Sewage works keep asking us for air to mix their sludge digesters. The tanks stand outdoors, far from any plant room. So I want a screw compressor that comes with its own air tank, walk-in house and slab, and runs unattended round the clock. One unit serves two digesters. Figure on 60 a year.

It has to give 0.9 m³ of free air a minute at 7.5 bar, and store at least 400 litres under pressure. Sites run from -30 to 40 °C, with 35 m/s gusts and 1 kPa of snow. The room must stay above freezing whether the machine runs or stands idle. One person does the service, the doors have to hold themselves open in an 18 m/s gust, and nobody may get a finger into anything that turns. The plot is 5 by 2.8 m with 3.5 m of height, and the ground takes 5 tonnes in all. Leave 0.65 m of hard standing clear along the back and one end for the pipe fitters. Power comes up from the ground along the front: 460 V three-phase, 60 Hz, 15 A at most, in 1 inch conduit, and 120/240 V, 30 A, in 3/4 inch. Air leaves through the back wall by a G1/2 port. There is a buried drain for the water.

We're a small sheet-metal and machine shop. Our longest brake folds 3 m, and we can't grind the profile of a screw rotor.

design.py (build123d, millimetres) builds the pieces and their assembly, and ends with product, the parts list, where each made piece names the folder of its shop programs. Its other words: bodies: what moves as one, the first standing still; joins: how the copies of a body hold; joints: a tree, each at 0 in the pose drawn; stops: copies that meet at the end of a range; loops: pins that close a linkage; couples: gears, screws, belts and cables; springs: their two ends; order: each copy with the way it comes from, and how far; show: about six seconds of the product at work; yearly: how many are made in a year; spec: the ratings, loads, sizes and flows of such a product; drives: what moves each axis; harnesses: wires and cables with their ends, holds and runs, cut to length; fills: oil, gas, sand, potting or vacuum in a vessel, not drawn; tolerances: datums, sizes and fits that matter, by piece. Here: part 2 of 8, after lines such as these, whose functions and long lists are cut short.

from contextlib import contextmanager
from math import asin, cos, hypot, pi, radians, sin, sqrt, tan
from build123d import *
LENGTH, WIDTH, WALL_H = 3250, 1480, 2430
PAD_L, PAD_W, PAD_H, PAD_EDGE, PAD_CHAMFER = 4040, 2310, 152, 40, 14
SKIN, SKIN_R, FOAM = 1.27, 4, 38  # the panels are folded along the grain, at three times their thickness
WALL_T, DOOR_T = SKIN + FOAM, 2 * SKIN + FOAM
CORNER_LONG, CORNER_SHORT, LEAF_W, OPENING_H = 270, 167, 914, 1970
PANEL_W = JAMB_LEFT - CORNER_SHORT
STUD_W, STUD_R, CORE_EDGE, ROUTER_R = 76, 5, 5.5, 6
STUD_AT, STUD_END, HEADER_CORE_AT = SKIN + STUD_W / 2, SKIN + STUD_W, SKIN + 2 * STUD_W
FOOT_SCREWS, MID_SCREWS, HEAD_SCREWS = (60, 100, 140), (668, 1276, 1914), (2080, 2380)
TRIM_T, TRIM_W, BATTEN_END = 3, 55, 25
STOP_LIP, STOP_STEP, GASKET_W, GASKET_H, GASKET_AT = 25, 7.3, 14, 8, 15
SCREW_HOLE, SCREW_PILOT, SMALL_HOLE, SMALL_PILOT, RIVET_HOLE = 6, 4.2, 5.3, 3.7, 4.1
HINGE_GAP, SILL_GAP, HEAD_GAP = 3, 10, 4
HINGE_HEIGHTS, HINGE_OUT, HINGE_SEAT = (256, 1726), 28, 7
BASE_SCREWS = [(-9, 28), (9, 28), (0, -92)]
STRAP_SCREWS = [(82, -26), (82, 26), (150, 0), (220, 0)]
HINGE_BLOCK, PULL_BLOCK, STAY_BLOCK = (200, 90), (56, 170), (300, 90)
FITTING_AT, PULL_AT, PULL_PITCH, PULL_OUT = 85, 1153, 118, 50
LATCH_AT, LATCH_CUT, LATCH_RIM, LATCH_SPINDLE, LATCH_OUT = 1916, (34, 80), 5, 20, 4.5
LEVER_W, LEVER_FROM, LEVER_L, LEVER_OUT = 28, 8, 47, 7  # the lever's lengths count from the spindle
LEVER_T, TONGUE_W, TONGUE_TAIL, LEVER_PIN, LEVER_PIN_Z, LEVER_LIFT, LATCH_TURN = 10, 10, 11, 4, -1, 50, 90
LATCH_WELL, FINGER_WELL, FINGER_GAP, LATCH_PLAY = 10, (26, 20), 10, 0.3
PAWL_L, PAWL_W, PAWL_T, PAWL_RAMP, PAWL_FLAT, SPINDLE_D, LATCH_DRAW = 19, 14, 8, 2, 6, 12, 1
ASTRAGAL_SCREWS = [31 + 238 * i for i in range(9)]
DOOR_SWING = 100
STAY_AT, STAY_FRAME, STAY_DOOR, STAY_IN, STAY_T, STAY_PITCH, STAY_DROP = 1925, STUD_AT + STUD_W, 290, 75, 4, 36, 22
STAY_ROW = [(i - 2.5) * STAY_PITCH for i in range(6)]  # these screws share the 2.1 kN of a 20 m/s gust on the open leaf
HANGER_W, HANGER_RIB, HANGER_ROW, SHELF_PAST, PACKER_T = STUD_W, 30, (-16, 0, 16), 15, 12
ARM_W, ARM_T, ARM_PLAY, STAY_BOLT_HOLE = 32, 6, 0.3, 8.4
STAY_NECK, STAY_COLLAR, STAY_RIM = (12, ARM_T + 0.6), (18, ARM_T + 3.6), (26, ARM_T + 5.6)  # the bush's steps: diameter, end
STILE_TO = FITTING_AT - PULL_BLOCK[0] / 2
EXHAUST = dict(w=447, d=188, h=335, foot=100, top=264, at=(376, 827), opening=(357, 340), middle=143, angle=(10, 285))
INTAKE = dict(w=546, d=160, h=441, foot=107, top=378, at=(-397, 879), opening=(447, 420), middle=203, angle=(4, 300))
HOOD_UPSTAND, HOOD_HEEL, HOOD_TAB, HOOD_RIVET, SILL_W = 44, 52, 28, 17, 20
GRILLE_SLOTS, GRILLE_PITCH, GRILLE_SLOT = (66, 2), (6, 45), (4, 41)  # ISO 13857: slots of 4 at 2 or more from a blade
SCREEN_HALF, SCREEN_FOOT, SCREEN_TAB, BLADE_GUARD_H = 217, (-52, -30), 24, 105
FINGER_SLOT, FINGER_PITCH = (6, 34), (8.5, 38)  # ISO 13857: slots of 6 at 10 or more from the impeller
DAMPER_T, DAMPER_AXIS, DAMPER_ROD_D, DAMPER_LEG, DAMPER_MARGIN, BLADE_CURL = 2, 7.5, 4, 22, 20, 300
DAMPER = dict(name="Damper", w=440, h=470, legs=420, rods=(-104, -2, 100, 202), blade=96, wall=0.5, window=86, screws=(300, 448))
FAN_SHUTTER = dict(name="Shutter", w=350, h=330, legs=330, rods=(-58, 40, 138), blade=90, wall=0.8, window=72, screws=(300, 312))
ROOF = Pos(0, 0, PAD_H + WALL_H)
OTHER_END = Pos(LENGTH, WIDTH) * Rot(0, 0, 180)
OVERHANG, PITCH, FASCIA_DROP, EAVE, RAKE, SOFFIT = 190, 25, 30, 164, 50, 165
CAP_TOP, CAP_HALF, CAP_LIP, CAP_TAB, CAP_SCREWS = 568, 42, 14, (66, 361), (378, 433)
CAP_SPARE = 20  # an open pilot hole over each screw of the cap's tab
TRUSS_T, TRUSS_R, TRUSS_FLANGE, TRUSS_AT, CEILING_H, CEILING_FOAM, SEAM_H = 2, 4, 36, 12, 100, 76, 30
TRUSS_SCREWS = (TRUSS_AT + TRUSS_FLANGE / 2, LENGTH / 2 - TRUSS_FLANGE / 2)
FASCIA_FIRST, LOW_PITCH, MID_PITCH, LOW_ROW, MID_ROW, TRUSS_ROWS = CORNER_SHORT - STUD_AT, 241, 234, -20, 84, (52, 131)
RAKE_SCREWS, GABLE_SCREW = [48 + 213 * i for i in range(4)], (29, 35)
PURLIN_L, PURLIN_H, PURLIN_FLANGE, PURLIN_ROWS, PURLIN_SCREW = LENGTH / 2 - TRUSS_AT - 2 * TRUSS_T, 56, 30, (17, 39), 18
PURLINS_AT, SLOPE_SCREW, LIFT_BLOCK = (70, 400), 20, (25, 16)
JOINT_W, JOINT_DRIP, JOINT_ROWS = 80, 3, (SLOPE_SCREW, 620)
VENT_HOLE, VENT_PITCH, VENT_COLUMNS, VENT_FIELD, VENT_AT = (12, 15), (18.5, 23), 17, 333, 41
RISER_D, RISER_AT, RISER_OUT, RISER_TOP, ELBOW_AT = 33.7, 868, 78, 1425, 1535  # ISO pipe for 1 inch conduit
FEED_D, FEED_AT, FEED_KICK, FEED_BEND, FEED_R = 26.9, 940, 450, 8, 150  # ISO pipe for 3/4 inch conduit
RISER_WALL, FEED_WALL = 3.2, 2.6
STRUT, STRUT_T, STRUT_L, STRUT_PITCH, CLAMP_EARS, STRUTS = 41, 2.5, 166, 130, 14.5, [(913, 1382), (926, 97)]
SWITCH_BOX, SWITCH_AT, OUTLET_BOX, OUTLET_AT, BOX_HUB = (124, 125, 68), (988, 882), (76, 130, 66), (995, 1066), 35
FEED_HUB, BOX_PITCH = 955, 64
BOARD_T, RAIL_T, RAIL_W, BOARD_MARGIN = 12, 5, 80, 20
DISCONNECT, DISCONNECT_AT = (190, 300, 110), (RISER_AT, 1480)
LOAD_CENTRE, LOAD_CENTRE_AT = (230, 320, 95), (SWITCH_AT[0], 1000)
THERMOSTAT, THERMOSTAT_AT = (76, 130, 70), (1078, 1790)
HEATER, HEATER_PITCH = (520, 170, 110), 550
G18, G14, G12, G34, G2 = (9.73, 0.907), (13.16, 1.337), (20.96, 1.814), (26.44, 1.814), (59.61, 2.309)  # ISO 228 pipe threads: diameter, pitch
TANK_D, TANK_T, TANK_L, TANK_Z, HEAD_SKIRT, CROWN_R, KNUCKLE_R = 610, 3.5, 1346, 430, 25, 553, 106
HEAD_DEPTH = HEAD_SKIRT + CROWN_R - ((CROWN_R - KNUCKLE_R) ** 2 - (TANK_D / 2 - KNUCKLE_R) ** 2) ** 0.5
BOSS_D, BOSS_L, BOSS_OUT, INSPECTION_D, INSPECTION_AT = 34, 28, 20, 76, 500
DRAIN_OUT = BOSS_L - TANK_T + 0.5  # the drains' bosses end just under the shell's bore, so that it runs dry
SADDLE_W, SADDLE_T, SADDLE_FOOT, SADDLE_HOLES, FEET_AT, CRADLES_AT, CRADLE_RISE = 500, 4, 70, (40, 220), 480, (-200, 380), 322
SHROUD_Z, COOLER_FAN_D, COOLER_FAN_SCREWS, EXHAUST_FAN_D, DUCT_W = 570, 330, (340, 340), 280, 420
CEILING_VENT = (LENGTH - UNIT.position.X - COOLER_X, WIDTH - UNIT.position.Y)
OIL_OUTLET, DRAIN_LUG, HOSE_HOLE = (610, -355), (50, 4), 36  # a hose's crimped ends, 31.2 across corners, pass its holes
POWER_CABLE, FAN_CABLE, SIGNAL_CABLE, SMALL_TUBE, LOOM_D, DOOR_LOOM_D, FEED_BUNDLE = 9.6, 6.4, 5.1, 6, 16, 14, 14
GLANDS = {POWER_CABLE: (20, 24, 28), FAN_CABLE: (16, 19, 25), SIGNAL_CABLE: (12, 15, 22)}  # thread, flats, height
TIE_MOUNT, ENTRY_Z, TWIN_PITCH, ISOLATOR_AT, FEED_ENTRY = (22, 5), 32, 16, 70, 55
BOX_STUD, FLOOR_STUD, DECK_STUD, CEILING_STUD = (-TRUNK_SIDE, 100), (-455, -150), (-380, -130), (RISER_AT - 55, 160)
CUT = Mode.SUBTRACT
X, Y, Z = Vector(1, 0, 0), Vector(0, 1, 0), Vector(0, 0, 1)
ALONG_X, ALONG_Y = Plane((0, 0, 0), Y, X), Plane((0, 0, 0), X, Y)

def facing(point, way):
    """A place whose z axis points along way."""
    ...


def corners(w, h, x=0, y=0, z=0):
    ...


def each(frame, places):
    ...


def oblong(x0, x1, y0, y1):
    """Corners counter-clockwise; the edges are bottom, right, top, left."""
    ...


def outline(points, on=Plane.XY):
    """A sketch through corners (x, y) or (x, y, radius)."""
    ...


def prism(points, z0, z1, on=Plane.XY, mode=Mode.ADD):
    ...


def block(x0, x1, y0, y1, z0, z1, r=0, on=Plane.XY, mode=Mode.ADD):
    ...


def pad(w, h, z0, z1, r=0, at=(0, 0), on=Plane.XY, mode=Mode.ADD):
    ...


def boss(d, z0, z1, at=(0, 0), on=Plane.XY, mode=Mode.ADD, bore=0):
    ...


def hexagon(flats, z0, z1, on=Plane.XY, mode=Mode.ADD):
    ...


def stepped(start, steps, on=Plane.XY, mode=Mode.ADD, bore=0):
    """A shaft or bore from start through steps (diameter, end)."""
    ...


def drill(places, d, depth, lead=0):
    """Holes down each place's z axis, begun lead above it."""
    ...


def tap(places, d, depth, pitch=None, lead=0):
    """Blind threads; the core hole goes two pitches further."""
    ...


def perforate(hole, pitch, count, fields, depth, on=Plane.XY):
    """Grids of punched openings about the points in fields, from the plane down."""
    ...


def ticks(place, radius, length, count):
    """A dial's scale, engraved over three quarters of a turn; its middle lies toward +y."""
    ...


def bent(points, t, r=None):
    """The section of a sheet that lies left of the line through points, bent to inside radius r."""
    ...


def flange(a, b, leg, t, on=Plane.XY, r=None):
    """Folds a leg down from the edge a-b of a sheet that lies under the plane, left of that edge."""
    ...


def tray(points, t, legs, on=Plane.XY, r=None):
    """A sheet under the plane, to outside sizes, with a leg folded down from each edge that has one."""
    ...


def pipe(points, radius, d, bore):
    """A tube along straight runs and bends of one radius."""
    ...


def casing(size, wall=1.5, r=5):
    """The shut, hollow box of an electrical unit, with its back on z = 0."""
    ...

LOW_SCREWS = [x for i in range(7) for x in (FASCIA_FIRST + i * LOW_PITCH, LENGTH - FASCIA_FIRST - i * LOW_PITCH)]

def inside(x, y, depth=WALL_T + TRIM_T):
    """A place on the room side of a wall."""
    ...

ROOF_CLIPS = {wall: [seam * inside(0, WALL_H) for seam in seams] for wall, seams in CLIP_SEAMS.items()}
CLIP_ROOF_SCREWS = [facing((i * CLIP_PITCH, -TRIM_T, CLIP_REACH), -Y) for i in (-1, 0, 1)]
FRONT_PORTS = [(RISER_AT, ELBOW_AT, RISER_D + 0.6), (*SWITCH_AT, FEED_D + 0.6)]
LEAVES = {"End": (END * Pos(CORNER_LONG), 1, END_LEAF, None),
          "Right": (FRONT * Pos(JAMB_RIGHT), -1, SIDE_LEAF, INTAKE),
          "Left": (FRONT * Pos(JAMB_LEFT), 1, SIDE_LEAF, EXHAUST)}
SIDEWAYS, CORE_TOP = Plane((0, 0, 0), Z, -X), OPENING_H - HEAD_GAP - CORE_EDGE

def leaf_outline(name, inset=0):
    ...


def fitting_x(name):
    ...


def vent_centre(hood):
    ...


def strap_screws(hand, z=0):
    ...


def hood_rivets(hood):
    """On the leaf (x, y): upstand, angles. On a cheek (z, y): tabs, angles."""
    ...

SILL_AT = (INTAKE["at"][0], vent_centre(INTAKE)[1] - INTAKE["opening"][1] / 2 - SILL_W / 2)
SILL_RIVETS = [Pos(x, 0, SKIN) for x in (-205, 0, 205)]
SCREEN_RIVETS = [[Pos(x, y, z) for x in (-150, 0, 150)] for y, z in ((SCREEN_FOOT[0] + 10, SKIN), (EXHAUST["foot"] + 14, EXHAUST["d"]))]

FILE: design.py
def make_door_skin(name):
    _, hand, edge, hood = LEAVES[name]
    with BuildPart() as part:
        tray(leaf_outline(name), SKIN, [WALL_T] * 4, r=SKIN_R)
        pad(*LATCH_CUT, -SKIN, 0, ROUTER_R, (fitting_x(name), LATCH_AT), mode=CUT)
        drill(strap_screws(hand), SCREW_HOLE, SKIN)
        drill([Pos(fitting_x(name), PULL_AT + side * PULL_PITCH / 2) for side in (-1, 1)], 6.6, SKIN)
        if hood:
            upstand, angles, _, _ = hood_rivets(hood)
            pad(*hood["opening"], -SKIN, 0, 2 * SKIN, vent_centre(hood), mode=CUT)
            drill([Pos(*hood["at"]) * Pos(*p) for p in upstand + angles], RIVET_HOLE, SKIN)
        if hood is EXHAUST:
            drill(each(Pos(*hood["at"]), SCREEN_RIVETS[0]), RIVET_HOLE, 2 * SKIN)
        if hood is INTAKE:
            drill(each(Pos(*SILL_AT), SILL_RIVETS), RIVET_HOLE, 2 * SKIN)
            drill([Pos(STUD_AT - edge, y) for y in ASTRAGAL_SCREWS], SMALL_HOLE, SKIN)
    return part.part


def make_door_core(name):
    """In the right leaf, the pockets for pull and latch are open toward the stile"""
    _, hand, edge, hood = LEAVES[name]
    wider = 30 * (hood is INTAKE)
    x = fitting_x(name) + hand * wider / 2
    with BuildPart() as part:
        prism(leaf_outline(name, CORE_EDGE), -FOAM, 0)
        for h in HINGE_HEIGHTS:
            pad(2 * (HINGE_GAP + CORE_EDGE + HINGE_BLOCK[0] + ROUTER_R), HINGE_BLOCK[1], -FOAM, 0, ROUTER_R, (0, h), mode=CUT)
        pad(STAY_BLOCK[0], 2 * (STAY_BLOCK[1] + ROUTER_R), -FOAM, 0, ROUTER_R, (hand * STAY_DOOR, CORE_TOP), mode=CUT)
        pad(PULL_BLOCK[0] + wider, PULL_BLOCK[1] + 2 * ROUTER_R, -FOAM, 0, ROUTER_R, (x, PULL_AT), mode=CUT)
        pad(LATCH_CUT[0] + 6 + wider, LATCH_CUT[1] + 40, -FOAM, 0, ROUTER_R, (x, LATCH_AT + 17), mode=CUT)
        if hood:
            pad(hood["opening"][0] + 4, DAMPER["h"] if hood is INTAKE else hood["opening"][1] + 4, -FOAM, 0, ROUTER_R, vent_centre(hood), mode=CUT)
        if hood is INTAKE:
            block(-edge, STILE_TO - edge, 0, OPENING_H, -FOAM, 0, mode=CUT)
    return part.part


def make_door_liner(name):
    """It covers the skin's returns, so that the gaskets bear on one unbroken sheet"""
    _, hand, edge, hood = LEAVES[name]
    with BuildPart() as part:
        prism([(*p, 1) for p in leaf_outline(name)], -SKIN, 0)
        pad(*LATCH_CUT, -SKIN, 0, ROUTER_R, (fitting_x(name), LATCH_AT), mode=CUT)
        drill([Pos(fitting_x(name), PULL_AT + side * PULL_PITCH / 2) for side in (-1, 1)], 6.6, SKIN)
        drill([Pos(hand * STAY_DOOR + x, STAY_AT - STAY_DROP) for x in STAY_ROW], SCREW_HOLE, SKIN)
        if hood is EXHAUST:  # the fan's finger guard on the weather side, 15 from the impeller
            x, y = vent_centre(hood)
            drill(corners(*FAN_SHUTTER["screws"], x, y), SMALL_HOLE, SKIN)
            for row in [middle + side * FINGER_PITCH[1] / 2 for middle in damper_windows(FAN_SHUTTER) for side in (-1, 1)]:
                chord = (EXHAUST_FAN_D ** 2 - 4 * row ** 2) ** 0.5
                perforate(FINGER_SLOT, FINGER_PITCH, (round(chord / FINGER_PITCH[0]) + 1, 1), [(x, y + row)], SKIN)
        if hood is INTAKE:  # two rows of slots before each of the damper's windows, 0.09 m2 in all
            x, y = vent_centre(hood)
            drill(corners(*DAMPER["screws"], x, y), SMALL_PILOT, SKIN)
            perforate(GRILLE_SLOT, GRILLE_PITCH, GRILLE_SLOTS, [(x, y + row) for row in damper_windows(DAMPER)], SKIN)
            drill([Pos(STUD_AT - edge, y) for y in ASTRAGAL_SCREWS], SMALL_HOLE, SKIN)
    return part.part


def make_hinge_block():
    start = HINGE_GAP + CORE_EDGE
    with BuildPart() as part:
        block(start, start + HINGE_BLOCK[0], -HINGE_BLOCK[1] / 2, HINGE_BLOCK[1] / 2, -FOAM, 0)
        drill([Pos(x - STUD_AT, y) for x, y in STRAP_SCREWS], SMALL_PILOT, FOAM)
    return part.part


def make_pull_block():
    with BuildPart() as part:
        pad(*PULL_BLOCK, -FOAM, 0)
        drill([Pos(0, side * PULL_PITCH / 2) for side in (-1, 1)], 6.6, FOAM)
    return part.part


def make_stay_block():
    with BuildPart() as part:
        block(-STAY_BLOCK[0] / 2, STAY_BLOCK[0] / 2, CORE_TOP - STAY_BLOCK[1], CORE_TOP, -FOAM, 0)
        drill([Pos(x, STAY_AT - STAY_DROP) for x in STAY_ROW], SMALL_PILOT, FOAM)
    return part.part


def make_meeting_stile():
    """In the right leaf's edge; the astragal's screws clamp through it"""
    with BuildPart() as part:
        block(CORE_EDGE, STILE_TO, SILL_GAP + CORE_EDGE, CORE_TOP, -FOAM, 0)
        drill([Pos(STUD_AT, y) for y in ASTRAGAL_SCREWS], SMALL_HOLE, FOAM)
    return part.part


def make_hinge_base():
    with BuildPart() as part:
        block(-22, 22, -108, 44, 0, HINGE_SEAT, 18)
        chamfer(part.edges().group_by(Axis.Z)[-1], 2)
        block(-17, 17, -HINGE_OUT, -HINGE_SEAT, -76, -20, on=ALONG_Y)
        boss(34, -76, -20, (0, -HINGE_OUT), ALONG_Y)
        boss(12, -20, 20, (0, -HINGE_OUT), ALONG_Y)
        drill([Pos(*p, HINGE_SEAT) for p in BASE_SCREWS], SCREW_HOLE, HINGE_SEAT)
    return part.part


def make_hinge_strap():
    """A leaf-shaped strap whose rib rises to the knuckle; it serves both hands."""
    heel, tip = STUD_AT + 8, 252
    with BuildPart() as part:
        with BuildSketch():
            with BuildLine():
                Line((heel, 40), (heel, -40))
                ThreePointArc((heel, -40), (140, -39), (tip - 12, -17))
                ThreePointArc((tip - 12, -17), (tip, 0), (tip - 12, 17))
                ThreePointArc((tip - 12, 17), (140, 39), (heel, 40))
            make_face()
        extrude(amount=HINGE_SEAT)
        chamfer(part.edges().group_by(Axis.Z)[-1], 3)
        rib = [(0, 20, 13, 43), (30, 20, 11, 40), (heel + 12, 18, 3, 27), (150, 15, 3, 18), (tip - 8, 10, 3, 11)]
        loft([outline([(-w, low), (w, low), (w, top, 4), (-w, top, 4)], ALONG_X.offset(x)) for x, w, low, top in rib], ruled=True)
        boss(32, -20, 20, (0, -HINGE_OUT), ALONG_Y)
        boss(12.1, -20, 20, (0, -HINGE_OUT), ALONG_Y, CUT)
        drill([Pos(*p, HINGE_SEAT) for p in STRAP_SCREWS], SCREW_HOLE, HINGE_SEAT)
        drill([Pos(*p, HINGE_SEAT) for p in STRAP_SCREWS], 12, 0, 20)
    return part.part


def make_pull():
    outer, inner = PULL_PITCH / 2 + 10, PULL_PITCH / 2 - 9
    with BuildPart() as part:
        prism([(-outer, 0), (-outer, PULL_OUT, 24), (outer, PULL_OUT, 24), (outer, 0),
               (inner, 0), (inner, PULL_OUT - 14, 9), (-inner, PULL_OUT - 14, 9), (-inner, 0)], -10, 10, ALONG_X)
        fillet([e for e in part.edges() if abs(e.center().X) > 9 and e.center().Z > 1], 3)
        drill([Pos(0, side * PULL_PITCH / 2, 14) for side in (-1, 1)], 6, 14)
    return part.part


LATCH_SCREW, FORK_FLOOR = inside(0, -24, DOOR_T), 2 * LEVER_PIN_Z - LATCH_OUT


def make_latch_body():
    """A shut cup with a rounded flange. Its well keeps the folded lever from turning, and is deeper under the tip, for a finger."""
    width, foot = LEVER_W + 2 * LATCH_PLAY, LATCH_SPINDLE - LEVER_L - FINGER_GAP
    with BuildPart() as part:
        pad(LATCH_CUT[0] + 2 * LATCH_RIM, LATCH_CUT[1] + 2 * LATCH_RIM, 0, LATCH_OUT, 8)
        fillet(part.edges().group_by(Axis.Z)[-1], 2.5)
        pad(LATCH_CUT[0] - 0.4, LATCH_CUT[1] - 0.4, LATCH_DRAW - DOOR_T, 0, ROUTER_R)  # short of the liner, so that the bracket clamps the leaf
        prism([(-width / 2, LATCH_SPINDLE), (-width / 2, foot, 4), (width / 2, foot, 4), (width / 2, LATCH_SPINDLE)], -LATCH_WELL, LATCH_OUT, mode=CUT)
        boss(width, -LATCH_WELL, LATCH_OUT, (0, LATCH_SPINDLE), mode=CUT)
        block(-width / 2, width / 2, foot, foot + FINGER_WELL[0], -FINGER_WELL[1], -LATCH_WELL, 4, mode=CUT)
        boss(SPINDLE_D + 0.1, -DOOR_T, 0, (0, LATCH_SPINDLE), mode=CUT)
        drill([LATCH_SCREW], 4, 10)
    return part.part


def make_latch_bracket():
    with BuildPart() as part:
        pad(LATCH_CUT[0] + 18, 30, 0, 2, 3)
        drill([Pos(0, 0, 2)], 4.5, 2)
    return part.part


def make_latch_spindle():
    """Forked head with the lever's pin, spindle, and the pawl behind the head stop, whose ramps draw the leaf onto its gaskets."""
    pawl, half, fork = WALL_T + STOP_STEP + TRIM_T, PAWL_W / 2, TONGUE_W + 0.2
    back = pawl + PAWL_T
    with BuildPart() as part:
        stepped(-back, [(PAWL_W, LATCH_DRAW - DOOR_T - 0.1), (SPINDLE_D, -LATCH_WELL), (LEVER_W, LATCH_OUT)])
        chamfer(part.edges().group_by(Axis.Z)[-1], 0.8)
        pad(fork, 2 * LEVER_W, FORK_FLOOR, LATCH_OUT, mode=CUT)
        boss(LEVER_PIN, -fork / 2, fork / 2, (0, LEVER_PIN_Z), ALONG_X)
        prism([(-PAWL_FLAT / 2, pawl), (PAWL_FLAT / 2, pawl), (half, pawl + PAWL_RAMP), (half, back), (-half, back), (-half, pawl + PAWL_RAMP)],
              0, PAWL_L, ALONG_Y)
        prism([(PAWL_L - 2 * PAWL_RAMP, -pawl), (PAWL_L, -pawl), (PAWL_L, -pawl - PAWL_RAMP)], -half, half, ALONG_X, CUT)
    return part.part


def make_latch_lever():
    """A grip with an undercut tip, on a tongue in the spindle's fork. The tongue's tail meets the fork's floor when the grip is lifted."""
    root, under, lift = LEVER_W / 2 + 1, LEVER_OUT - LEVER_T, radians(LEVER_LIFT)
    heel = (LEVER_PIN_Z - FORK_FLOOR) * tan(lift / 2)
    with BuildPart() as part:
        block(-LEVER_W / 2, LEVER_W / 2, -LEVER_L, -LEVER_FROM, under, LEVER_OUT, 4)
        fillet(part.edges().group_by(Axis.Z)[-1], 2)
        block(-LEVER_W, LEVER_W, -root, 0, under, LATCH_OUT + LATCH_PLAY, mode=CUT)
        prism([(-LEVER_L, under), (10 - LEVER_L, under), (-LEVER_L, under + 6)], -LEVER_W, LEVER_W, ALONG_X, CUT)
        prism([(-root, FORK_FLOOR), (heel, FORK_FLOOR, 8), (TONGUE_TAIL, FORK_FLOOR + (TONGUE_TAIL - heel) * tan(lift)), (TONGUE_TAIL, LATCH_OUT),
               (-LEVER_FROM, LATCH_OUT), (-LEVER_FROM, LATCH_OUT + LATCH_PLAY), (-root - 8, LATCH_OUT + LATCH_PLAY), (-root - 8, under)],
              -TONGUE_W / 2, TONGUE_W / 2, ALONG_X)
        boss(LEVER_PIN + 0.1, -TONGUE_W / 2, TONGUE_W / 2, (0, LEVER_PIN_Z), ALONG_X, CUT)
    return part.part


def make_hood(hood):
    half, d, h, top = hood["w"] / 2 - 3 * SKIN, hood["d"], hood["h"], hood["top"]
    upstand, _, tabs, _ = hood_rivets(hood)
    slope = Plane((0, top, d), X, (0, d - SKIN, h - top))
    with BuildPart() as part:
        prism(bent([(d, hood["foot"]), (d, top), (SKIN, h), (SKIN, h + HOOD_UPSTAND)], SKIN), -half, half, SIDEWAYS)
        for face, low, high in ((slope, 4, hypot(d, h - top) - 16), (Plane.XY.offset(d), hood["foot"], top - HOOD_TAB)):
            flange((half, low), (half, high), HOOD_TAB, SKIN, face)
            flange((-half, high), (-half, low), HOOD_TAB, SKIN, face)
        drill([Pos(*p, SKIN) for p in upstand], RIVET_HOLE, SKIN)
        drill([facing((hood["w"] / 2, y, z), X) for z, y in tabs], RIVET_HOLE, hood["w"])
        if hood is EXHAUST:
            drill(SCREEN_RIVETS[1], RIVET_HOLE, SKIN)
    return part.part


def make_hood_cheek(hood):
    _, _, tabs, angles = hood_rivets(hood)
    heel = [(0, SCREEN_FOOT[1])] if hood is EXHAUST else [(0, 0), (HOOD_HEEL, 0)]  # the exhaust's cheeks reach down to its screen
    with BuildPart() as part:
        prism([*heel, (hood["d"], hood["foot"]), (hood["d"], hood["top"], 2), (0, hood["h"])], -SKIN / 2, SKIN / 2)
        drill([Pos(*p, SKIN / 2) for p in tabs + angles], RIVET_HOLE, SKIN)
    return part.part


def make_hood_angle(hood):
    low, high = hood["angle"]
    middle = (low + high) / 2
    _, on_leaf, _, on_cheek = hood_rivets(hood)
    with BuildPart() as part:
        prism(bent([(HOOD_TAB, 0), (0, 0), (0, -HOOD_TAB)], SKIN), low - middle, high - middle, ALONG_Y)
        drill([Pos(HOOD_RIVET, y - middle, SKIN) for _, y in on_leaf[:2]], RIVET_HOLE, SKIN)
        drill([facing((SKIN, y - middle, z), X) for z, y in on_cheek], RIVET_HOLE, SKIN)
    return part.part


def make_vent_sleeve(hood):
    """Two of these channels line an opening."""
    x, y = hood["opening"][0] / 2, hood["opening"][1] / 2
    with BuildPart() as part:
        prism(bent([(-x, -0.25), (-x, -y), (x, -y), (x, -0.25)], SKIN), -WALL_T, 0)
    return part.part


def make_hood_screen():
    """Shuts the exhaust hood's mouth to fingers; the shutter's open blades stay 20 or more behind it"""
    d, front, (low, heel) = EXHAUST["d"], EXHAUST["foot"], SCREEN_FOOT
    slope = Plane((0, (heel + front) / 2, d / 2), X, (0, d - 2 * SKIN, heel - front))
    with BuildPart() as part:
        prism(bent([(SKIN, low), (SKIN, heel), (d - SKIN, front), (d - SKIN, front + SCREEN_TAB)], SKIN), -SCREEN_HALF, SCREEN_HALF, SIDEWAYS)
        perforate(FINGER_SLOT, FINGER_PITCH, (50, 5), [(0, 0)], SKIN, slope)
        drill(SCREEN_RIVETS[0] + SCREEN_RIVETS[1], RIVET_HOLE, 2 * SKIN)
    return part.part


def make_sill_strip():
    with BuildPart() as part:
        pad(INTAKE["opening"][0] + 2 * SILL_W, SILL_W, 0, SKIN, 1)
        drill(SILL_RIVETS, RIVET_HOLE, SKIN)
    return part.part


def damper_windows(damper):
    return [y - damper["blade"] / 2 - 1 for y in damper["rods"]]


def make_damper_frame(damper, hole):
    """Air flows toward +z"""
    half, end = damper["w"] / 2, damper["legs"] / 2
    with BuildPart() as part:
        prism(bent([(half, -DAMPER_LEG), (half, 0), (-half, 0), (-half, -DAMPER_LEG)], DAMPER_T), -end, end, ALONG_Y)
        pad(damper["w"] - 4 * DAMPER_T, damper["h"], 0, DAMPER_T)
        for y in damper_windows(damper):
            pad(damper["w"] - 2 * DAMPER_MARGIN, damper["window"], 0, DAMPER_T, 4, (0, y), mode=CUT)
        drill(corners(*damper["screws"], z=DAMPER_T), hole, DAMPER_T)
        drill([facing((half, y, DAMPER_AXIS), X) for y in damper["rods"]], DAMPER_ROD_D - 0.05, damper["w"])
    return part.part


def make_damper_rod(damper):
    """The end that goes in last is knurled where it is pressed into the frame"""
    with BuildPart() as part:
        boss(DAMPER_ROD_D, 0, damper["w"])
        chamfer(part.edges().filter_by(GeomType.CIRCLE), 0.4)
    return part.part


def make_damper_blade(damper):
    """Light sheet, curled round its rod; its weight holds its lip on the frame. Lying flat, the thinner one lifts at 19 Pa"""
    half, lip, h, t = damper["w"] / 2 - 2 * DAMPER_T, DAMPER_T - DAMPER_AXIS, damper["blade"], damper["wall"]
    eye = DAMPER_ROD_D / 2 + 0.2 + t
    with BuildPart() as part:
        prism(bent([(0, eye), (-h, eye), (-h, lip)], t, 2 * t), -half, half, ALONG_X)
        revolve(part.faces().sort_by(Axis.Y)[-1], -Axis.X, BLADE_CURL)
    return part.part


def make_blade_guard():
    """Folded over the intake's damper, whose screws hold it; the open blades stay 13 behind the face of its slots"""
    t, top, wall, foot = DAMPER_T, BLADE_GUARD_H, DAMPER["legs"] / 2 + 1, DAMPER["h"] / 2
    half, edge, leg, face = DAMPER["w"] / 2 - 2 * t, wall - 2.5, top - DAMPER_LEG - 2, Plane.XY.offset(top)
    with BuildPart() as part:
        prism(bent([(-foot, t), (-wall, t), (-wall, top - t), (wall, top - t), (wall, t), (foot, t)], t), -half, half, ALONG_X)
        flange((half, -edge), (half, edge), leg, t, face)
        flange((-half, edge), (-half, -edge), leg, t, face)
        perforate(FINGER_SLOT, FINGER_PITCH, (48, 10), [(0, 0)], t, face)
        drill(corners(*DAMPER["screws"], z=2 * t), SMALL_HOLE, t)
    return part.part


def stay_reach(angle):
    """From the frame's pin to the leaf's, with the leaf open by angle."""
    u, w, a = STAY_DOOR + STUD_AT, -STAY_IN - HINGE_OUT, radians(angle)
    return hypot(u * cos(a) - w * sin(a) - STAY_FRAME - STUD_AT, u * sin(a) + w * cos(a) - w)


def make_stay_arm():
    """Its slot ends in an eye, which drops over the bush's collar and holds the leaf open until the arm is lifted"""
    near, far, slot, eye = stay_reach(0) - 4, stay_reach(DOOR_SWING), STAY_NECK[0] + ARM_PLAY, STAY_COLLAR[0] + 3 * ARM_PLAY
    with BuildPart() as part:
        with BuildSketch():
            with Locations((far / 2, 0)):
                SlotCenterToCenter(far, ARM_W)
            with Locations(((near + far) / 2, 0)):
                SlotCenterToCenter(far - near, slot, mode=CUT)
            with Locations((far - (eye - STAY_NECK[0]) / 2, 0)):
                Circle(eye / 2, mode=CUT)
            Circle(slot / 2, mode=CUT)
        extrude(amount=ARM_T)
    return part.part


def make_stay_bush():
    with BuildPart() as part:
        stepped(0, [STAY_NECK, STAY_COLLAR, STAY_RIM], bore=STAY_BOLT_HOLE)
    return part.part


STAY_SCREWS = [Pos(x, -STAY_DROP, STAY_T) for x in STAY_ROW]
HANGER_SCREWS = [Pos(x, y - STAY_AT, STAY_T) for y in HEAD_SCREWS for x in HANGER_ROW]


def make_stay_leaf_bracket():
    """Its shelf lies under the stay."""
    reach, half = STAY_IN - DOOR_T, STAY_ROW[-1] + 12
    with BuildPart() as part:
        prism(bent([(-STAY_DROP - 20, 0), (0, 0), (0, reach + SHELF_PAST)], STAY_T, 4), -half, half, ALONG_X)
        drill(STAY_SCREWS, SCREW_HOLE, STAY_T)
        drill([facing((0, 0, reach), Y)], STAY_BOLT_HOLE, STAY_T)
    return part.part


def make_stay_frame_bracket():
    """A channel that hangs from the header's stud past the head stop. Its shelf lies over the stay and takes the open leaf's pull."""
    reach = STAY_IN - WALL_T - PACKER_T
    with BuildPart() as part:
        tray(oblong(-HANGER_W / 2, HANGER_W / 2, ARM_T, HEAD_SCREWS[1] + BATTEN_END - STAY_AT), STAY_T,
             (reach + SHELF_PAST, HANGER_RIB, 0, HANGER_RIB), Plane((0, 0, 0), -X, -Z), 4)
        drill(HANGER_SCREWS, SCREW_HOLE, STAY_T)
        drill([facing((0, ARM_T + STAY_T, reach), Y)], STAY_BOLT_HOLE, STAY_T)
    return part.part


def make_stay_packer():
    with BuildPart() as part:
        pad(HANGER_W, 2 * BATTEN_END, 0, PACKER_T, 3)
        drill([Pos(x, 0, PACKER_T) for x in HANGER_ROW], SCREW_HOLE, PACKER_T)
    return part.part


def make_fan_case(d, plate, screws, hole=SMALL_HOLE):
    """A plate fan: air leaves toward -z; the guard carries the external-rotor motor."""
    with BuildPart() as part:
        pad(*plate, 0, 1.5, 8)
        boss(d + 9, 0, 80)
        boss(d + 6, 0, 80, mode=CUT)
        for ring in range(107, int(d) + 9, 18):  # gaps of 6 at most, from the motor to the rim
            boss(ring + 3, 77, 80, bore=ring - 3)
        pad(d + 8, 8, 76, 80)
        pad(8, d + 8, 76, 80)
        stepped(20, [(12, 58), (92, 100)])
        drill(corners(*screws, z=1.5), hole, 1.5)
    return part.part


def make_impeller(d):
    with BuildPart() as part:
        boss(92, 12, 58)
        for blade in range(5):
            with Locations(Rot(0, 0, 72 * blade) * Pos(d / 4 + 17, 0, 36) * Rot(28, 0, 0)):
                Box(d / 2 - 30, 84, 2)
        boss(d, 0, 60, mode=Mode.INTERSECT)
        boss(12.1, 19, 58, mode=CUT)
    return part.part


# ---- Roof --------------------------------------------------------------------------------------------
def roof_z(y, under=0):
    return EAVE + (min(y, WIDTH - y) + SKIN) * tan(radians(PITCH)) - under / cos(radians(PITCH))


def roof_screws(rear):
    """The screws of one roof sheet at the door end, by what they go into."""
    side = 1 if rear else -1
    across = (lambda y: WIDTH - y) if rear else (lambda y: y)
    up = Vector(0, side * sin(radians(PITCH)), cos(radians(PITCH)))

    def fascia(x, z):
        return facing((x, across(-SKIN), z), Y * side)

    def slope(x, y):
        return facing((x, across(y), roof_z(y)), up)

    return {"wall": [fascia(x, LOW_ROW) for x in LOW_SCREWS if x < LENGTH / 2],
            "ceiling": [fascia(FASCIA_FIRST + i * MID_PITCH, MID_ROW) for i in range(7)],
            "truss": [fascia(x, z) for x in TRUSS_SCREWS for z in TRUSS_ROWS],
            "joint": [slope(TRUSS_SCREWS[1], y) for y in JOINT_ROWS],
            "lift": [slope(TRUSS_SCREWS[0], SLOPE_SCREW)],
            "gable": [facing((-OVERHANG, across(y), roof_z(y, RAKE / 2)), -X) for y in RAKE_SCREWS] + [slope(16 - OVERHANG, 430)] * rear,
            "tab": [facing((SKIN - OVERHANG, across(GABLE_SCREW[0]), GABLE_SCREW[1]), -X)]}


def both_slopes(kind):
    return roof_screws(False)[kind] + roof_screws(True)[kind]


RIDGE_SCREWS = [facing((x, WIDTH / 2 - SKIN, roof_z(WIDTH / 2) + 16), -Y) for x in (100, 750, 1400)]
RIDGE_END = Plane((-OVERHANG, WIDTH / 2, 0), -Y, -X).location
CAP_PLATE_SCREWS = [facing((-OVERHANG - SKIN, WIDTH / 2, z), -X) for z in CAP_SCREWS]


# A purlin's frame has x along the roof and y square to the slope, from the sheet's underside.
PURLINS = [Pos(TRUSS_AT + TRUSS_T, WIDTH / 2 + side * y, roof_z(WIDTH / 2 - y, SKIN)) * Rot(90 - side * PITCH, 0, 0)
           for side in (-1, 1) for y in PURLINS_AT]
PURLIN_ENDS = {name: [facing((x, -row, -PURLIN_SCREW), way) for row in PURLIN_ROWS]
               for name, x, way in (("outer", TRUSS_T, X), ("middle", PURLIN_L - TRUSS_T, -X))}


def gable_outline(foot, gap=0):
    return [(gap, foot), (WIDTH - gap, foot), *[(y, roof_z(y, SKIN)) for y in (WIDTH - gap, WIDTH / 2, gap)]]


def gable_plane(x):
    return Plane((x, WIDTH, 0), -Y, -X)


def make_roof_sheet(rear):
    """Fascia, slope and standing ridge seam in one, with the rake and a tab for the gable."""
    start, seam = 2 * SKIN - OVERHANG, WIDTH / 2 - SKIN
    slope = Plane((0, -SKIN, EAVE), X, (0, -sin(radians(PITCH)), cos(radians(PITCH))))
    screws = roof_screws(rear)
    with BuildPart() as part:
        prism(bent([(seam, roof_z(seam) + SEAM_H), (seam, roof_z(seam)), (-SKIN, EAVE), (-SKIN, -FASCIA_DROP)], SKIN, SKIN_R), start,
              LENGTH / 2 - 0.25, ALONG_X)
        flange((start, WIDTH / 2 / cos(radians(PITCH)) - 26), (start, 4), RAKE, SKIN, slope)
        prism([(1, EAVE - 4), (8, EAVE - 4), (26, roof_z(26, RAKE)), (1, roof_z(1, RAKE))], -OVERHANG, SKIN - OVERHANG, ALONG_X)
        block(start, start + 2 * SKIN, -SKIN, 0, -FASCIA_DROP, EAVE - 60, mode=CUT)
        flange((start + 2 * SKIN, EAVE - 62), (start + 2 * SKIN, 4 - FASCIA_DROP), 45, SKIN, Plane.XZ.offset(SKIN))
        if rear:
            mirror(about=Plane.XZ.offset(-WIDTH / 2), mode=Mode.REPLACE)
        drill(screws["wall"] + screws["ceiling"] + screws["truss"] + screws["joint"] + screws["gable"], SCREW_HOLE, SKIN + 0.1, 0.1)
        drill(screws["lift"], 9, SKIN + 0.1, 0.1)
        drill(screws["tab"], SCREW_PILOT, 3 * SKIN)
        drill(RIDGE_SCREWS, SMALL_PILOT if rear else SMALL_HOLE, 3 * SKIN)
    return part.part


ROOF_JOINT = Pos(LENGTH / 2, -SKIN, EAVE) * Rot(PITCH, 0, 0)


def make_joint_cover():
    """Bedded in sealant over the joint of two roof sheets, from the ridge cap's lip to past the eave"""
    def up_slope(y):
        return (y + SKIN) / cos(radians(PITCH))

    with BuildPart() as part:
        block(-JOINT_W / 2, JOINT_W / 2, -JOINT_DRIP, up_slope(WIDTH / 2 - CAP_HALF - CAP_LIP) - 0.1, 0, SKIN, 1)
        drill([Pos(side * TRUSS_FLANGE / 2, up_slope(y), SKIN) for side in (-1, 1) for y in JOINT_ROWS], SCREW_HOLE, SKIN)
    return part.part


def make_truss(lifted=False):
    """A sheet bulkhead with windows for the attic's air"""
    window = [(150, 75, 15), (WIDTH / 2 - 40, 75, 15), (WIDTH / 2 - 40, roof_z(WIDTH / 2 - 40, 60), 15), (150, roof_z(150, 60), 15)]
    with BuildPart() as part:
        tray(gable_outline(0), TRUSS_T, [TRUSS_FLANGE] * 5, gable_plane(0), TRUSS_R)
        prism(window, 0, TRUSS_T, ALONG_X, CUT)
        prism([(WIDTH - y, z, r) for y, z, r in window], 0, TRUSS_T, ALONG_X, CUT)
        drill(each(Pos(-TRUSS_AT), both_slopes("truss")), SCREW_PILOT, 5)
        if lifted:
            drill(each(Pos(-TRUSS_AT), both_slopes("lift")), 9, 5)
        else:
            drill(each(Pos(TRUSS_FLANGE - LENGTH / 2), both_slopes("joint")), SCREW_PILOT, 5)
        drill([Pos(-TRUSS_AT) * purlin * facing((0, -row, side * PURLIN_SCREW), X) for purlin in PURLINS for row in PURLIN_ROWS
               for side in ((-1,) if lifted else (-1, 1))], SCREW_PILOT, TRUSS_T)
    return part.part


def make_purlin():
    """A channel from truss to truss; two under each roof sheet carry 1.2 kPa of snow"""
    bend, clear = TRUSS_T + TRUSS_R, TRUSS_FLANGE + TRUSS_T
    with BuildPart() as part:
        tray(oblong(0, PURLIN_L, -PURLIN_H, -bend), TRUSS_T, (PURLIN_FLANGE, PURLIN_FLANGE, 0, PURLIN_FLANGE), r=TRUSS_R)
        flange((PURLIN_L - clear, -bend), (clear, -bend), PURLIN_FLANGE, TRUSS_T, r=TRUSS_R)
        drill(PURLIN_ENDS["outer"] + PURLIN_ENDS["middle"], SCREW_HOLE, TRUSS_T)
    return part.part


def make_lifting_block():
    """Takes an M8 eyebolt while the roof is hoisted, and a sealing screw after"""
    side, height = LIFT_BLOCK
    with BuildPart() as part:
        pad(side, side, -height, 0)
        drill([Pos()], 8, height)
    return part.part


def make_gable():
    face = gable_plane(SKIN - OVERHANG)
    fields = [WIDTH / 2 + (i - 1.5) * VENT_FIELD for i in range(4)]
    with BuildPart() as part:
        tray(gable_outline(-FASCIA_DROP, 2.5), SKIN, (SOFFIT, 0, 30, 30, 0), face)
        drill(both_slopes("gable") + CAP_PLATE_SCREWS, SCREW_PILOT, 4 * SKIN)
        drill(both_slopes("tab"), SCREW_HOLE, SKIN)
        perforate(VENT_HOLE, VENT_PITCH, (VENT_COLUMNS, 5), [(y, VENT_AT) for y in fields], SKIN, face)
        perforate(VENT_HOLE, VENT_PITCH, (VENT_COLUMNS, 6), [(y, SOFFIT / 2 + 3) for y in fields], SKIN, Plane((-OVERHANG, 0, -FASCIA_DROP), Y, -Z))
    return part.part


CEILING_FROM, CEILING_TO = TRUSS_AT + TRUSS_FLANGE + 0.5, LENGTH / 2 - TRUSS_FLANGE - 0.5

def make_ceiling_tray(vented):
    on_tray = (ROOF * OTHER_END if vented else ROOF).inverse()
    with BuildPart() as part:
        prism(bent([(0, CEILING_H), (0, 0), (WIDTH, 0), (WIDTH, CEILING_H)], SKIN, SKIN_R), CEILING_FROM, CEILING_TO, ALONG_X)
        drill(both_slopes("ceiling"), SCREW_PILOT, 3 * SKIN)
        for clip in ROOF_CLIPS["Far" if vented else "End"]:
            drill(each(on_tray * clip, CLIP_ROOF_SCREWS), SCREW_PILOT, TRIM_T + SKIN)
        if vented:
            pad(DAMPER["w"] + 2, DAMPER["legs"] + 2, 0, SKIN, 1, CEILING_VENT, mode=CUT)
            drill(corners(*DAMPER["screws"], *CEILING_VENT, SKIN), SMALL_PILOT, SKIN)
        else:
            boss(6, 0, SKIN, CEILING_STUD, mode=CUT)
            screws = [place * CLEAT_SCREW for row in CLEATS.values() for place in row] + each(POST, POST_HEAD_SCREWS)
            drill(each(on_tray, screws), SMALL_PILOT, 5)
    return part.part


def make_ceiling_core(vented):
    """Two boards to a tray, between the trusses' flanges"""
    length = (CEILING_TO - CEILING_FROM) / 2
    with BuildPart() as part:
        block(0, length, CORE_EDGE, WIDTH - CORE_EDGE, 0, CEILING_FOAM)
        if vented:
            pad(DAMPER["w"] + 12, DAMPER["h"] + 12, 0, CEILING_FOAM, 10, (CEILING_VENT[0] - CEILING_FROM - length, CEILING_VENT[1]), mode=CUT)
    return part.part


def make_ridge_cap():
    """A steep cover over the standing seam, bedded in sealant on its two lips. Two lengths meet over the middle truss"""
    line = [(y, roof_z(WIDTH / 2 + y)) if y else (0, CAP_TOP) for y in (-CAP_HALF - CAP_LIP, -CAP_HALF, 0, CAP_HALF, CAP_HALF + CAP_LIP)]
    with BuildPart() as part:
        prism(bent(line, SKIN, SKIN_R), -OVERHANG, LENGTH / 2, ALONG_X)
    return part.part


def make_cap_plate():
    half, shoulder = CAP_TAB[0] / 2, roof_z(WIDTH / 2 - CAP_HALF)
    side = [(half, CAP_TAB[1], 2), (half, shoulder - 10), (CAP_HALF + 1.5, shoulder)]
    with BuildPart() as part:
        prism(side + [(0, CAP_TOP + 2.5, 2)] + [(-p[0], *p[1:]) for p in side[::-1]], 0, SKIN)
        drill([Pos(0, z, SKIN) for z in CAP_SCREWS], SCREW_HOLE, SKIN)
        drill([Pos(0, z + CAP_SPARE, SKIN) for z in CAP_SCREWS], SCREW_PILOT, SKIN)
    return part.part


def make_cap_packer():
    """Fills the rakes' thickness under the plate's screws"""
    with BuildPart() as part:
        block(-20, 20, CAP_SCREWS[0] - 10, CAP_SCREWS[1] + 8, -SKIN, 0, 2)
        drill([Pos(0, z) for z in CAP_SCREWS], SCREW_HOLE, SKIN)
    return part.part


# ---- Conduits, boxes and heaters ---------------------------------------------------------------------
def make_strut():
    half = STRUT / 2
    with BuildPart() as part:
        prism(bent([(-11, STRUT), (-half, STRUT), (-half, 0), (half, 0), (half, STRUT), (11, STRUT)], STRUT_T, 1.5), -STRUT_L / 2, STRUT_L / 2,
              ALONG_X)
        drill([Pos(side * STRUT_PITCH / 2, 0, STRUT_T) for side in (-1, 1)], SCREW_HOLE, STRUT_T)
    return part.part


def make_strut_nut():
    with BuildPart() as part:
        pad(20, STRUT - 2 * STRUT_T - 0.4, -8, 0, 2)
        chamfer(part.edges().group_by(Axis.Z)[-1], 1)
        drill([Pos()], 6, 8)
    return part.part


def clamp_bolt(d):
    return RISER_OUT - STRUT + d / 2 + 9


def make_conduit_clamp(d):
    """A stand-off hanger; the screw through its ears draws the band shut."""
    out = RISER_OUT - STRUT
    with BuildPart() as part:
        pad(22, 30, 0, out)
        boss(d + 4, -15, 15, (0, -out), ALONG_Y)
        pad(CLAMP_EARS, 30, out, clamp_bolt(d) + 9)
        boss(d, -15, 15, (0, -out), ALONG_Y, CUT)
        pad(CLAMP_EARS - 4, 30, out, clamp_bolt(d) + 9, mode=CUT)
        pad(18, 30, 3, out, mode=CUT)
        drill([Pos(0, 0, 3)], 6.6, 3)
        drill([facing((CLAMP_EARS / 2, 0, clamp_bolt(d)), X)], 6.6, CLAMP_EARS)
    return part.part


FEED_OFFSET = Vector(FEED_HUB - FEED_AT, 0, BOX_HUB - RISER_OUT)
FEED_PATH = [Y * -PAD_H, Y * FEED_KICK, FEED_OFFSET + Y * (FEED_KICK + FEED_OFFSET.length / tan(radians(FEED_BEND))),
             FEED_OFFSET + Y * (SWITCH_AT[1] - SWITCH_BOX[1] / 2 + 8)]


def make_feed_conduit():
    """3/4 inch conduit with an offset into the junction box."""
    with BuildPart() as part:
        pipe(FEED_PATH, FEED_R, FEED_D, FEED_D - 2 * FEED_WALL)
    return part.part


ELBOW_MID, ELBOW_L, ELBOW_W, ELBOW_BACK, ELBOW_FACE = -44, 150, 46, 52, 104


def make_conduit_body():
    """1 inch LB body, about the point where its back hub's axis meets the wall."""
    with BuildPart() as part:
        pad(ELBOW_W, ELBOW_L, ELBOW_BACK, ELBOW_FACE, 22, (0, ELBOW_MID))
        boss(42, 14, ELBOW_BACK)
        boss(42, -134, -95, (0, -RISER_OUT), ALONG_Y)
        pad(ELBOW_W - 8, ELBOW_L - 30, ELBOW_BACK + 4, ELBOW_FACE, 16, (0, ELBOW_MID), mode=CUT)
        stepped(14, [(RISER_D, 36), (27, 60)], mode=CUT)
        stepped(-134, [(RISER_D, RISER_TOP - ELBOW_AT), (27, -90)], Plane((0, 0, RISER_OUT), X, Y), CUT)
        drill([Pos(0, ELBOW_MID + side * 67, ELBOW_FACE) for side in (-1, 1)], 4, 9)
    return part.part


def make_conduit_cover():
    with BuildPart() as part:
        pad(ELBOW_W, ELBOW_L, 0, 2, 22)
        pad(ELBOW_W - 14, ELBOW_L - 36, 2, 6, 15)
        chamfer(part.edges().group_by(Axis.Z)[-1], 3)
        drill([Pos(0, side * 67, 2) for side in (-1, 1)], 4.5, 2)
    return part.part


SWITCH_SCREWS, OUTLET_SCREWS = corners(46, 97), [Pos(0, -52), Pos(0, 52)]


def make_weatherproof_box(size, hubs, screws, back_hub=False):
    """A cast box; hubs are (x, 1 for the top or -1 for the bottom)."""
    w, h, depth = size
    with BuildPart() as part:
        pad(w, h, 0, depth, 5)
        pad(w - 6, h - 38, 2.5, depth, 3, mode=CUT)
        for x, side in hubs:
            stepped(0, [(FEED_D, -8), (21, -20)], Plane(facing((x, side * h / 2, BOX_HUB), Y * side)), CUT)
        drill([Pos(0, y, 2.5) for y in (-BOX_PITCH / 2, BOX_PITCH / 2)], SCREW_HOLE, 2.5)
        if back_hub:
            boss(FEED_D + 7, 0, 12)
            boss(FEED_D, 0, 12, mode=CUT)
        drill(each(Pos(0, 0, depth), screws), 4, 10)
    return part.part


def make_blank_cover():
    with BuildPart() as part:
        pad(*SWITCH_BOX[:2], 0, 2, 5)
        drill(each(Pos(0, 0, 2), SWITCH_SCREWS), 4.5, 2)
    return part.part


def make_receptacle():
    """A ground-fault duplex receptacle in the base of its in-use cover."""
    with BuildPart() as part:
        pad(84, 136, 0, 28, 12)
        pad(78, 130, 2, 28, 9, mode=CUT)
        pad(34, 67, -30, 8, 2)
        perforate((2, 8), (12.7, 39), (2, 2), [(0, 0)], 8, Plane.XY.offset(8))
        drill(each(Pos(0, 0, 2), OUTLET_SCREWS), 4.5, 2)
    return part.part


def bubble(inset):
    with BuildPart(mode=Mode.PRIVATE) as part:
        pad(100 - 2 * inset, 164 - 2 * inset, inset, 58 - inset, 22 - inset)
        fillet(part.edges().group_by(Axis.Z)[-1], 14 - inset)
    return part.part


def make_clear_cover():
    outer, inner = bubble(0), bubble(2)
    with BuildPart() as part:
        add(outer)
        add(inner, mode=CUT)
        pad(84, 136, 0, 2, 12, mode=CUT)
    return part.part


BOARD_SPAN = PANEL_W - 2 * STUD_AT
LOAD_HUB, RISER_HUB = (0, SWITCH_AT[1] - LOAD_CENTRE_AT[1]), (0, ELBOW_AT - DISCONNECT_AT[1])
BOARD_X = CORNER_SHORT + PANEL_W / 2
BOARD_UNITS = {"Disconnect": (DISCONNECT, DISCONNECT_AT), "Load centre": (LOAD_CENTRE, LOAD_CENTRE_AT), "Thermostat": (THERMOSTAT, THERMOSTAT_AT)}


def entry(size, x, side, cable, depth):
    return facing((x, side * size[1] / 2, ENTRY_Z), Y * side), cable, depth


# Where a cable enters a unit, its size (0 for wires out of a conduit)
ENTRIES = {"Disconnect": [entry(DISCONNECT, 0, 1, 0, 170), entry(DISCONNECT, -FEED_ENTRY, 1, POWER_CABLE, 90)],
           "Load centre": [entry(LOAD_CENTRE, 0, -1, 0, 130), entry(LOAD_CENTRE, -70, -1, POWER_CABLE, 90),
                           entry(LOAD_CENTRE, 80, 1, POWER_CABLE, 90), entry(LOAD_CENTRE, -72, 1, FAN_CABLE, 90)],
           "Thermostat": [entry(THERMOSTAT, x, -1, FAN_CABLE, 60) for x in (18, -18)] + [(facing((THERMOSTAT[0] / 2, 38, ENTRY_Z), X), FAN_CABLE, 50)],
           "Heater": [(facing((-HEATER[0] / 2, 0, ENTRY_Z), -X), POWER_CABLE, 60)],
           "Motor": [(facing((-55, 150, -182), -X), POWER_CABLE, 70)]}


def cable_entries(name):
    for place, cable, depth in ENTRIES[name]:
        pad(30 if cable else 56, 2 * ENTRY_Z - 1, -depth - 20, -depth, on=Plane(place))
        if cable:
            boss(GLANDS[cable][0] + 6, -8, 0, on=Plane(place))
            drill([place], GLANDS[cable][0], 8)


def ear_screws(size):
    return [Pos(0, side * (size[1] / 2 + 10), 1.5) for side in (-1, 1)]


def wall_unit(name):
    size = BOARD_UNITS[name][0]
    pad(30, size[1] + 40, 0, 1.5, 4)
    casing(size)
    cable_entries(name)
    drill(ear_screws(size), SMALL_HOLE, 1.5)


def make_equipment_board():
    with BuildPart() as part:
        block(-BOARD_SPAN / 2 - BOARD_MARGIN, BOARD_SPAN / 2 + BOARD_MARGIN, LOAD_CENTRE_AT[1] - LOAD_CENTRE[1] / 2 - 30, MID_SCREWS[2] + 25, 0,
              BOARD_T)
        drill([Pos(side * BOARD_SPAN / 2, y, BOARD_T) for side in (-1, 1) for y in MID_SCREWS[1:]], SCREW_HOLE, BOARD_T)
        drill([Pos(BOARD_X - x, y, BOARD_T) for x, y, _ in FRONT_PORTS], 35, BOARD_T)
        for size, (x, y) in BOARD_UNITS.values():
            drill(each(Pos(BOARD_X - x, y, BOARD_T), ear_screws(size)), 3.4, BOARD_T + 1.5)
    return part.part


def make_disconnect():
    with BuildPart() as part:
        wall_unit("Disconnect")
        boss(64, DISCONNECT[2], DISCONNECT[2] + 8, (0, 40))
        pad(14, 70, DISCONNECT[2] + 8, DISCONNECT[2] + 32, 5, (0, 40))
        boss(RISER_D + 7, 0, 10, RISER_HUB)
        boss(RISER_D, 0, 10, RISER_HUB, mode=CUT)
    return part.part


def make_load_centre():
    with BuildPart() as part:
        wall_unit("Load centre")
        boss(FEED_D + 7, 0, 7, LOAD_HUB)
        boss(FEED_D, 0, 7, LOAD_HUB, mode=CUT)
        pad(150, 200, LOAD_CENTRE[2], LOAD_CENTRE[2] + 3, 4)
        with Locations((0, 0, LOAD_CENTRE[2] + 7)):
            with GridLocations(25, 1, 4, 1):
                Box(10, 22, 8)
    return part.part


def make_thermostat():
    with BuildPart() as part:
        wall_unit("Thermostat")
        boss(40, THERMOSTAT[2], THERMOSTAT[2] + 12, (0, 15))
        pad(1, 12, THERMOSTAT[2] + 11.5, THERMOSTAT[2] + 12, at=(0, 28), mode=CUT)
        ticks(Pos(0, 15, THERMOSTAT[2]), 25, 5, 11)
    return part.part


def make_heater_rail():
    with BuildPart() as part:
        pad(BOARD_SPAN + 2 * BOARD_MARGIN, RAIL_W, 0, RAIL_T)
        drill([Pos(side * BOARD_SPAN / 2, 0, RAIL_T) for side in (-1, 1)], SCREW_HOLE, RAIL_T)
        drill([Pos(side * HEATER_PITCH / 2, 0, RAIL_T) for side in (-1, 1)], SMALL_PILOT, RAIL_T)
    return part.part


def make_heater():
    with BuildPart() as part:
        pad(HEATER_PITCH + 24, 60, 0, 1.5, 4)
        casing(HEATER)
        cable_entries("Heater")
        perforate((6, 120), (20, 1), (17, 1), [(0, 0)], 1.5, Plane.XY.offset(HEATER[2]))
        drill([Pos(side * HEATER_PITCH / 2, 0, 1.5) for side in (-1, 1)], SMALL_HOLE, 1.5)
    return part.part


# ---- Receiver -----------------------------------------------------------------------------
def port(place, size, depth=15, bore=0, reach=0):
    """A pipe thread, its core hole, and the passage that goes on from it."""
    tap([place], size[0], depth, size[1])
    if bore:
        drill([place], bore, reach)


def spigot(size, flats, height, length=12):
    """The threaded end and hexagon of a fitting, which bears on z = 0."""
    boss(size[0], -length, 0)
    hexagon(flats, 0, height)


def radial(radius, angle, z):
    return Rot(0, 0, angle) * facing((radius, 0, z), X)


TANK_PORTS = {name: facing(X * x + way * (TANK_D / 2 + (DRAIN_OUT if way == -Z else BOSS_OUT)), way)
              for name, x, way in (("safety", -630, Z), ("drain", 600, -Z), ("cock", -600, -Z), ("gauge", -600, -Y), ("sensor", -600, Y))}
INSPECTION_PORTS = [facing((side * INSPECTION_AT, -TANK_D / 2 - BOSS_OUT, 0), -Y) for side in (-1, 1)]
TANK_ENDS = [facing((side * (TANK_L / 2 + HEAD_DEPTH + BOSS_OUT), 0, 0), X * side) for side in (-1, 1)]


def make_receiver_shell():
    with BuildPart() as part:
        boss(TANK_D, -TANK_L / 2, TANK_L / 2, on=ALONG_X, bore=TANK_D - 2 * TANK_T)
        drill(list(TANK_PORTS.values()), BOSS_D + 0.2, BOSS_OUT + 10)
        drill(INSPECTION_PORTS, INSPECTION_D + 0.2, BOSS_OUT + 10)
    return part.part


def make_receiver_head():
    """Torispherical, with a straight skirt."""
    knuckle = TANK_D / 2 - KNUCKLE_R
    lean = asin(knuckle / (CROWN_R - KNUCKLE_R))
    with BuildPart() as part:
        with BuildSketch(Plane.XZ):
            with BuildLine():
                for t in (0, TANK_T):
                    blend = (knuckle + (KNUCKLE_R - t) * sin(lean), HEAD_SKIRT + (KNUCKLE_R - t) * cos(lean))
                    Line((TANK_D / 2 - t, 0), (TANK_D / 2 - t, HEAD_SKIRT))
                    RadiusArc((TANK_D / 2 - t, HEAD_SKIRT), blend, t - KNUCKLE_R)
                    RadiusArc(blend, (0, HEAD_DEPTH - t), t - CROWN_R)
                Line((TANK_D / 2, 0), (TANK_D / 2 - TANK_T, 0))
                Line((0, HEAD_DEPTH), (0, HEAD_DEPTH - TANK_T))
            make_face()
        revolve(axis=Axis.Z)
        drill([Pos(0, 0, HEAD_DEPTH)], BOSS_D + 0.2, 10, 1)
    return part.part


def make_saddle(drop, hole):
    """About the tank's axis; its foot lies drop below it."""
    with BuildPart() as part:
        prism(bent([(SADDLE_FOOT, drop), (0, drop), (0, 195)], SADDLE_T, 5), -SADDLE_W / 2, SADDLE_W / 2, ALONG_Y)
        boss(TANK_D, 0, SADDLE_T, on=ALONG_X, mode=CUT)
        drill([facing((SADDLE_T, side * (SADDLE_W / 2 - 32), 42 - drop), X) for side in (-1, 1)], 26, SADDLE_T)  # for shackles
        drill([Pos(SADDLE_HOLES[0], side * SADDLE_HOLES[1], SADDLE_T - drop) for side in (-1, 1)], hole, SADDLE_T)
    return part.part


def make_weld_boss(size, d=BOSS_D):
    with BuildPart() as part:
        boss(d, -BOSS_L, 0)
        chamfer(part.edges().group_by(Axis.Z)[-1], 1)
        port(Pos(), size, BOSS_L)
    return part.part


def make_drain_lug():
    """On the receiver's side; it holds the socket in which the oil drain's hose ends."""
    (width, t), reach = DRAIN_LUG, -OIL_OUTLET[1] - TANK_D / 2
    with BuildPart() as part:
        prism([(-width / 2, reach), (-width / 2, -width / 2, 15), (width / 2, -width / 2, 15), (width / 2, reach)], -t / 2, t / 2)
        drill([Pos(0, 0, t / 2)], BOSS_D + 0.2, t)
    return part.part


def make_safety_valve():
    with BuildPart() as part:
        spigot(G12, 24, 12)
        stepped(12, [(22, 58), (14, 66), (4, 72)])
        boss(22, -1, 1, (0, 81), ALONG_X, bore=17)
        boss(10, -12, 10, mode=CUT)
        drill([facing((11, 0, 24), X)], 8, 22)
    return part.part
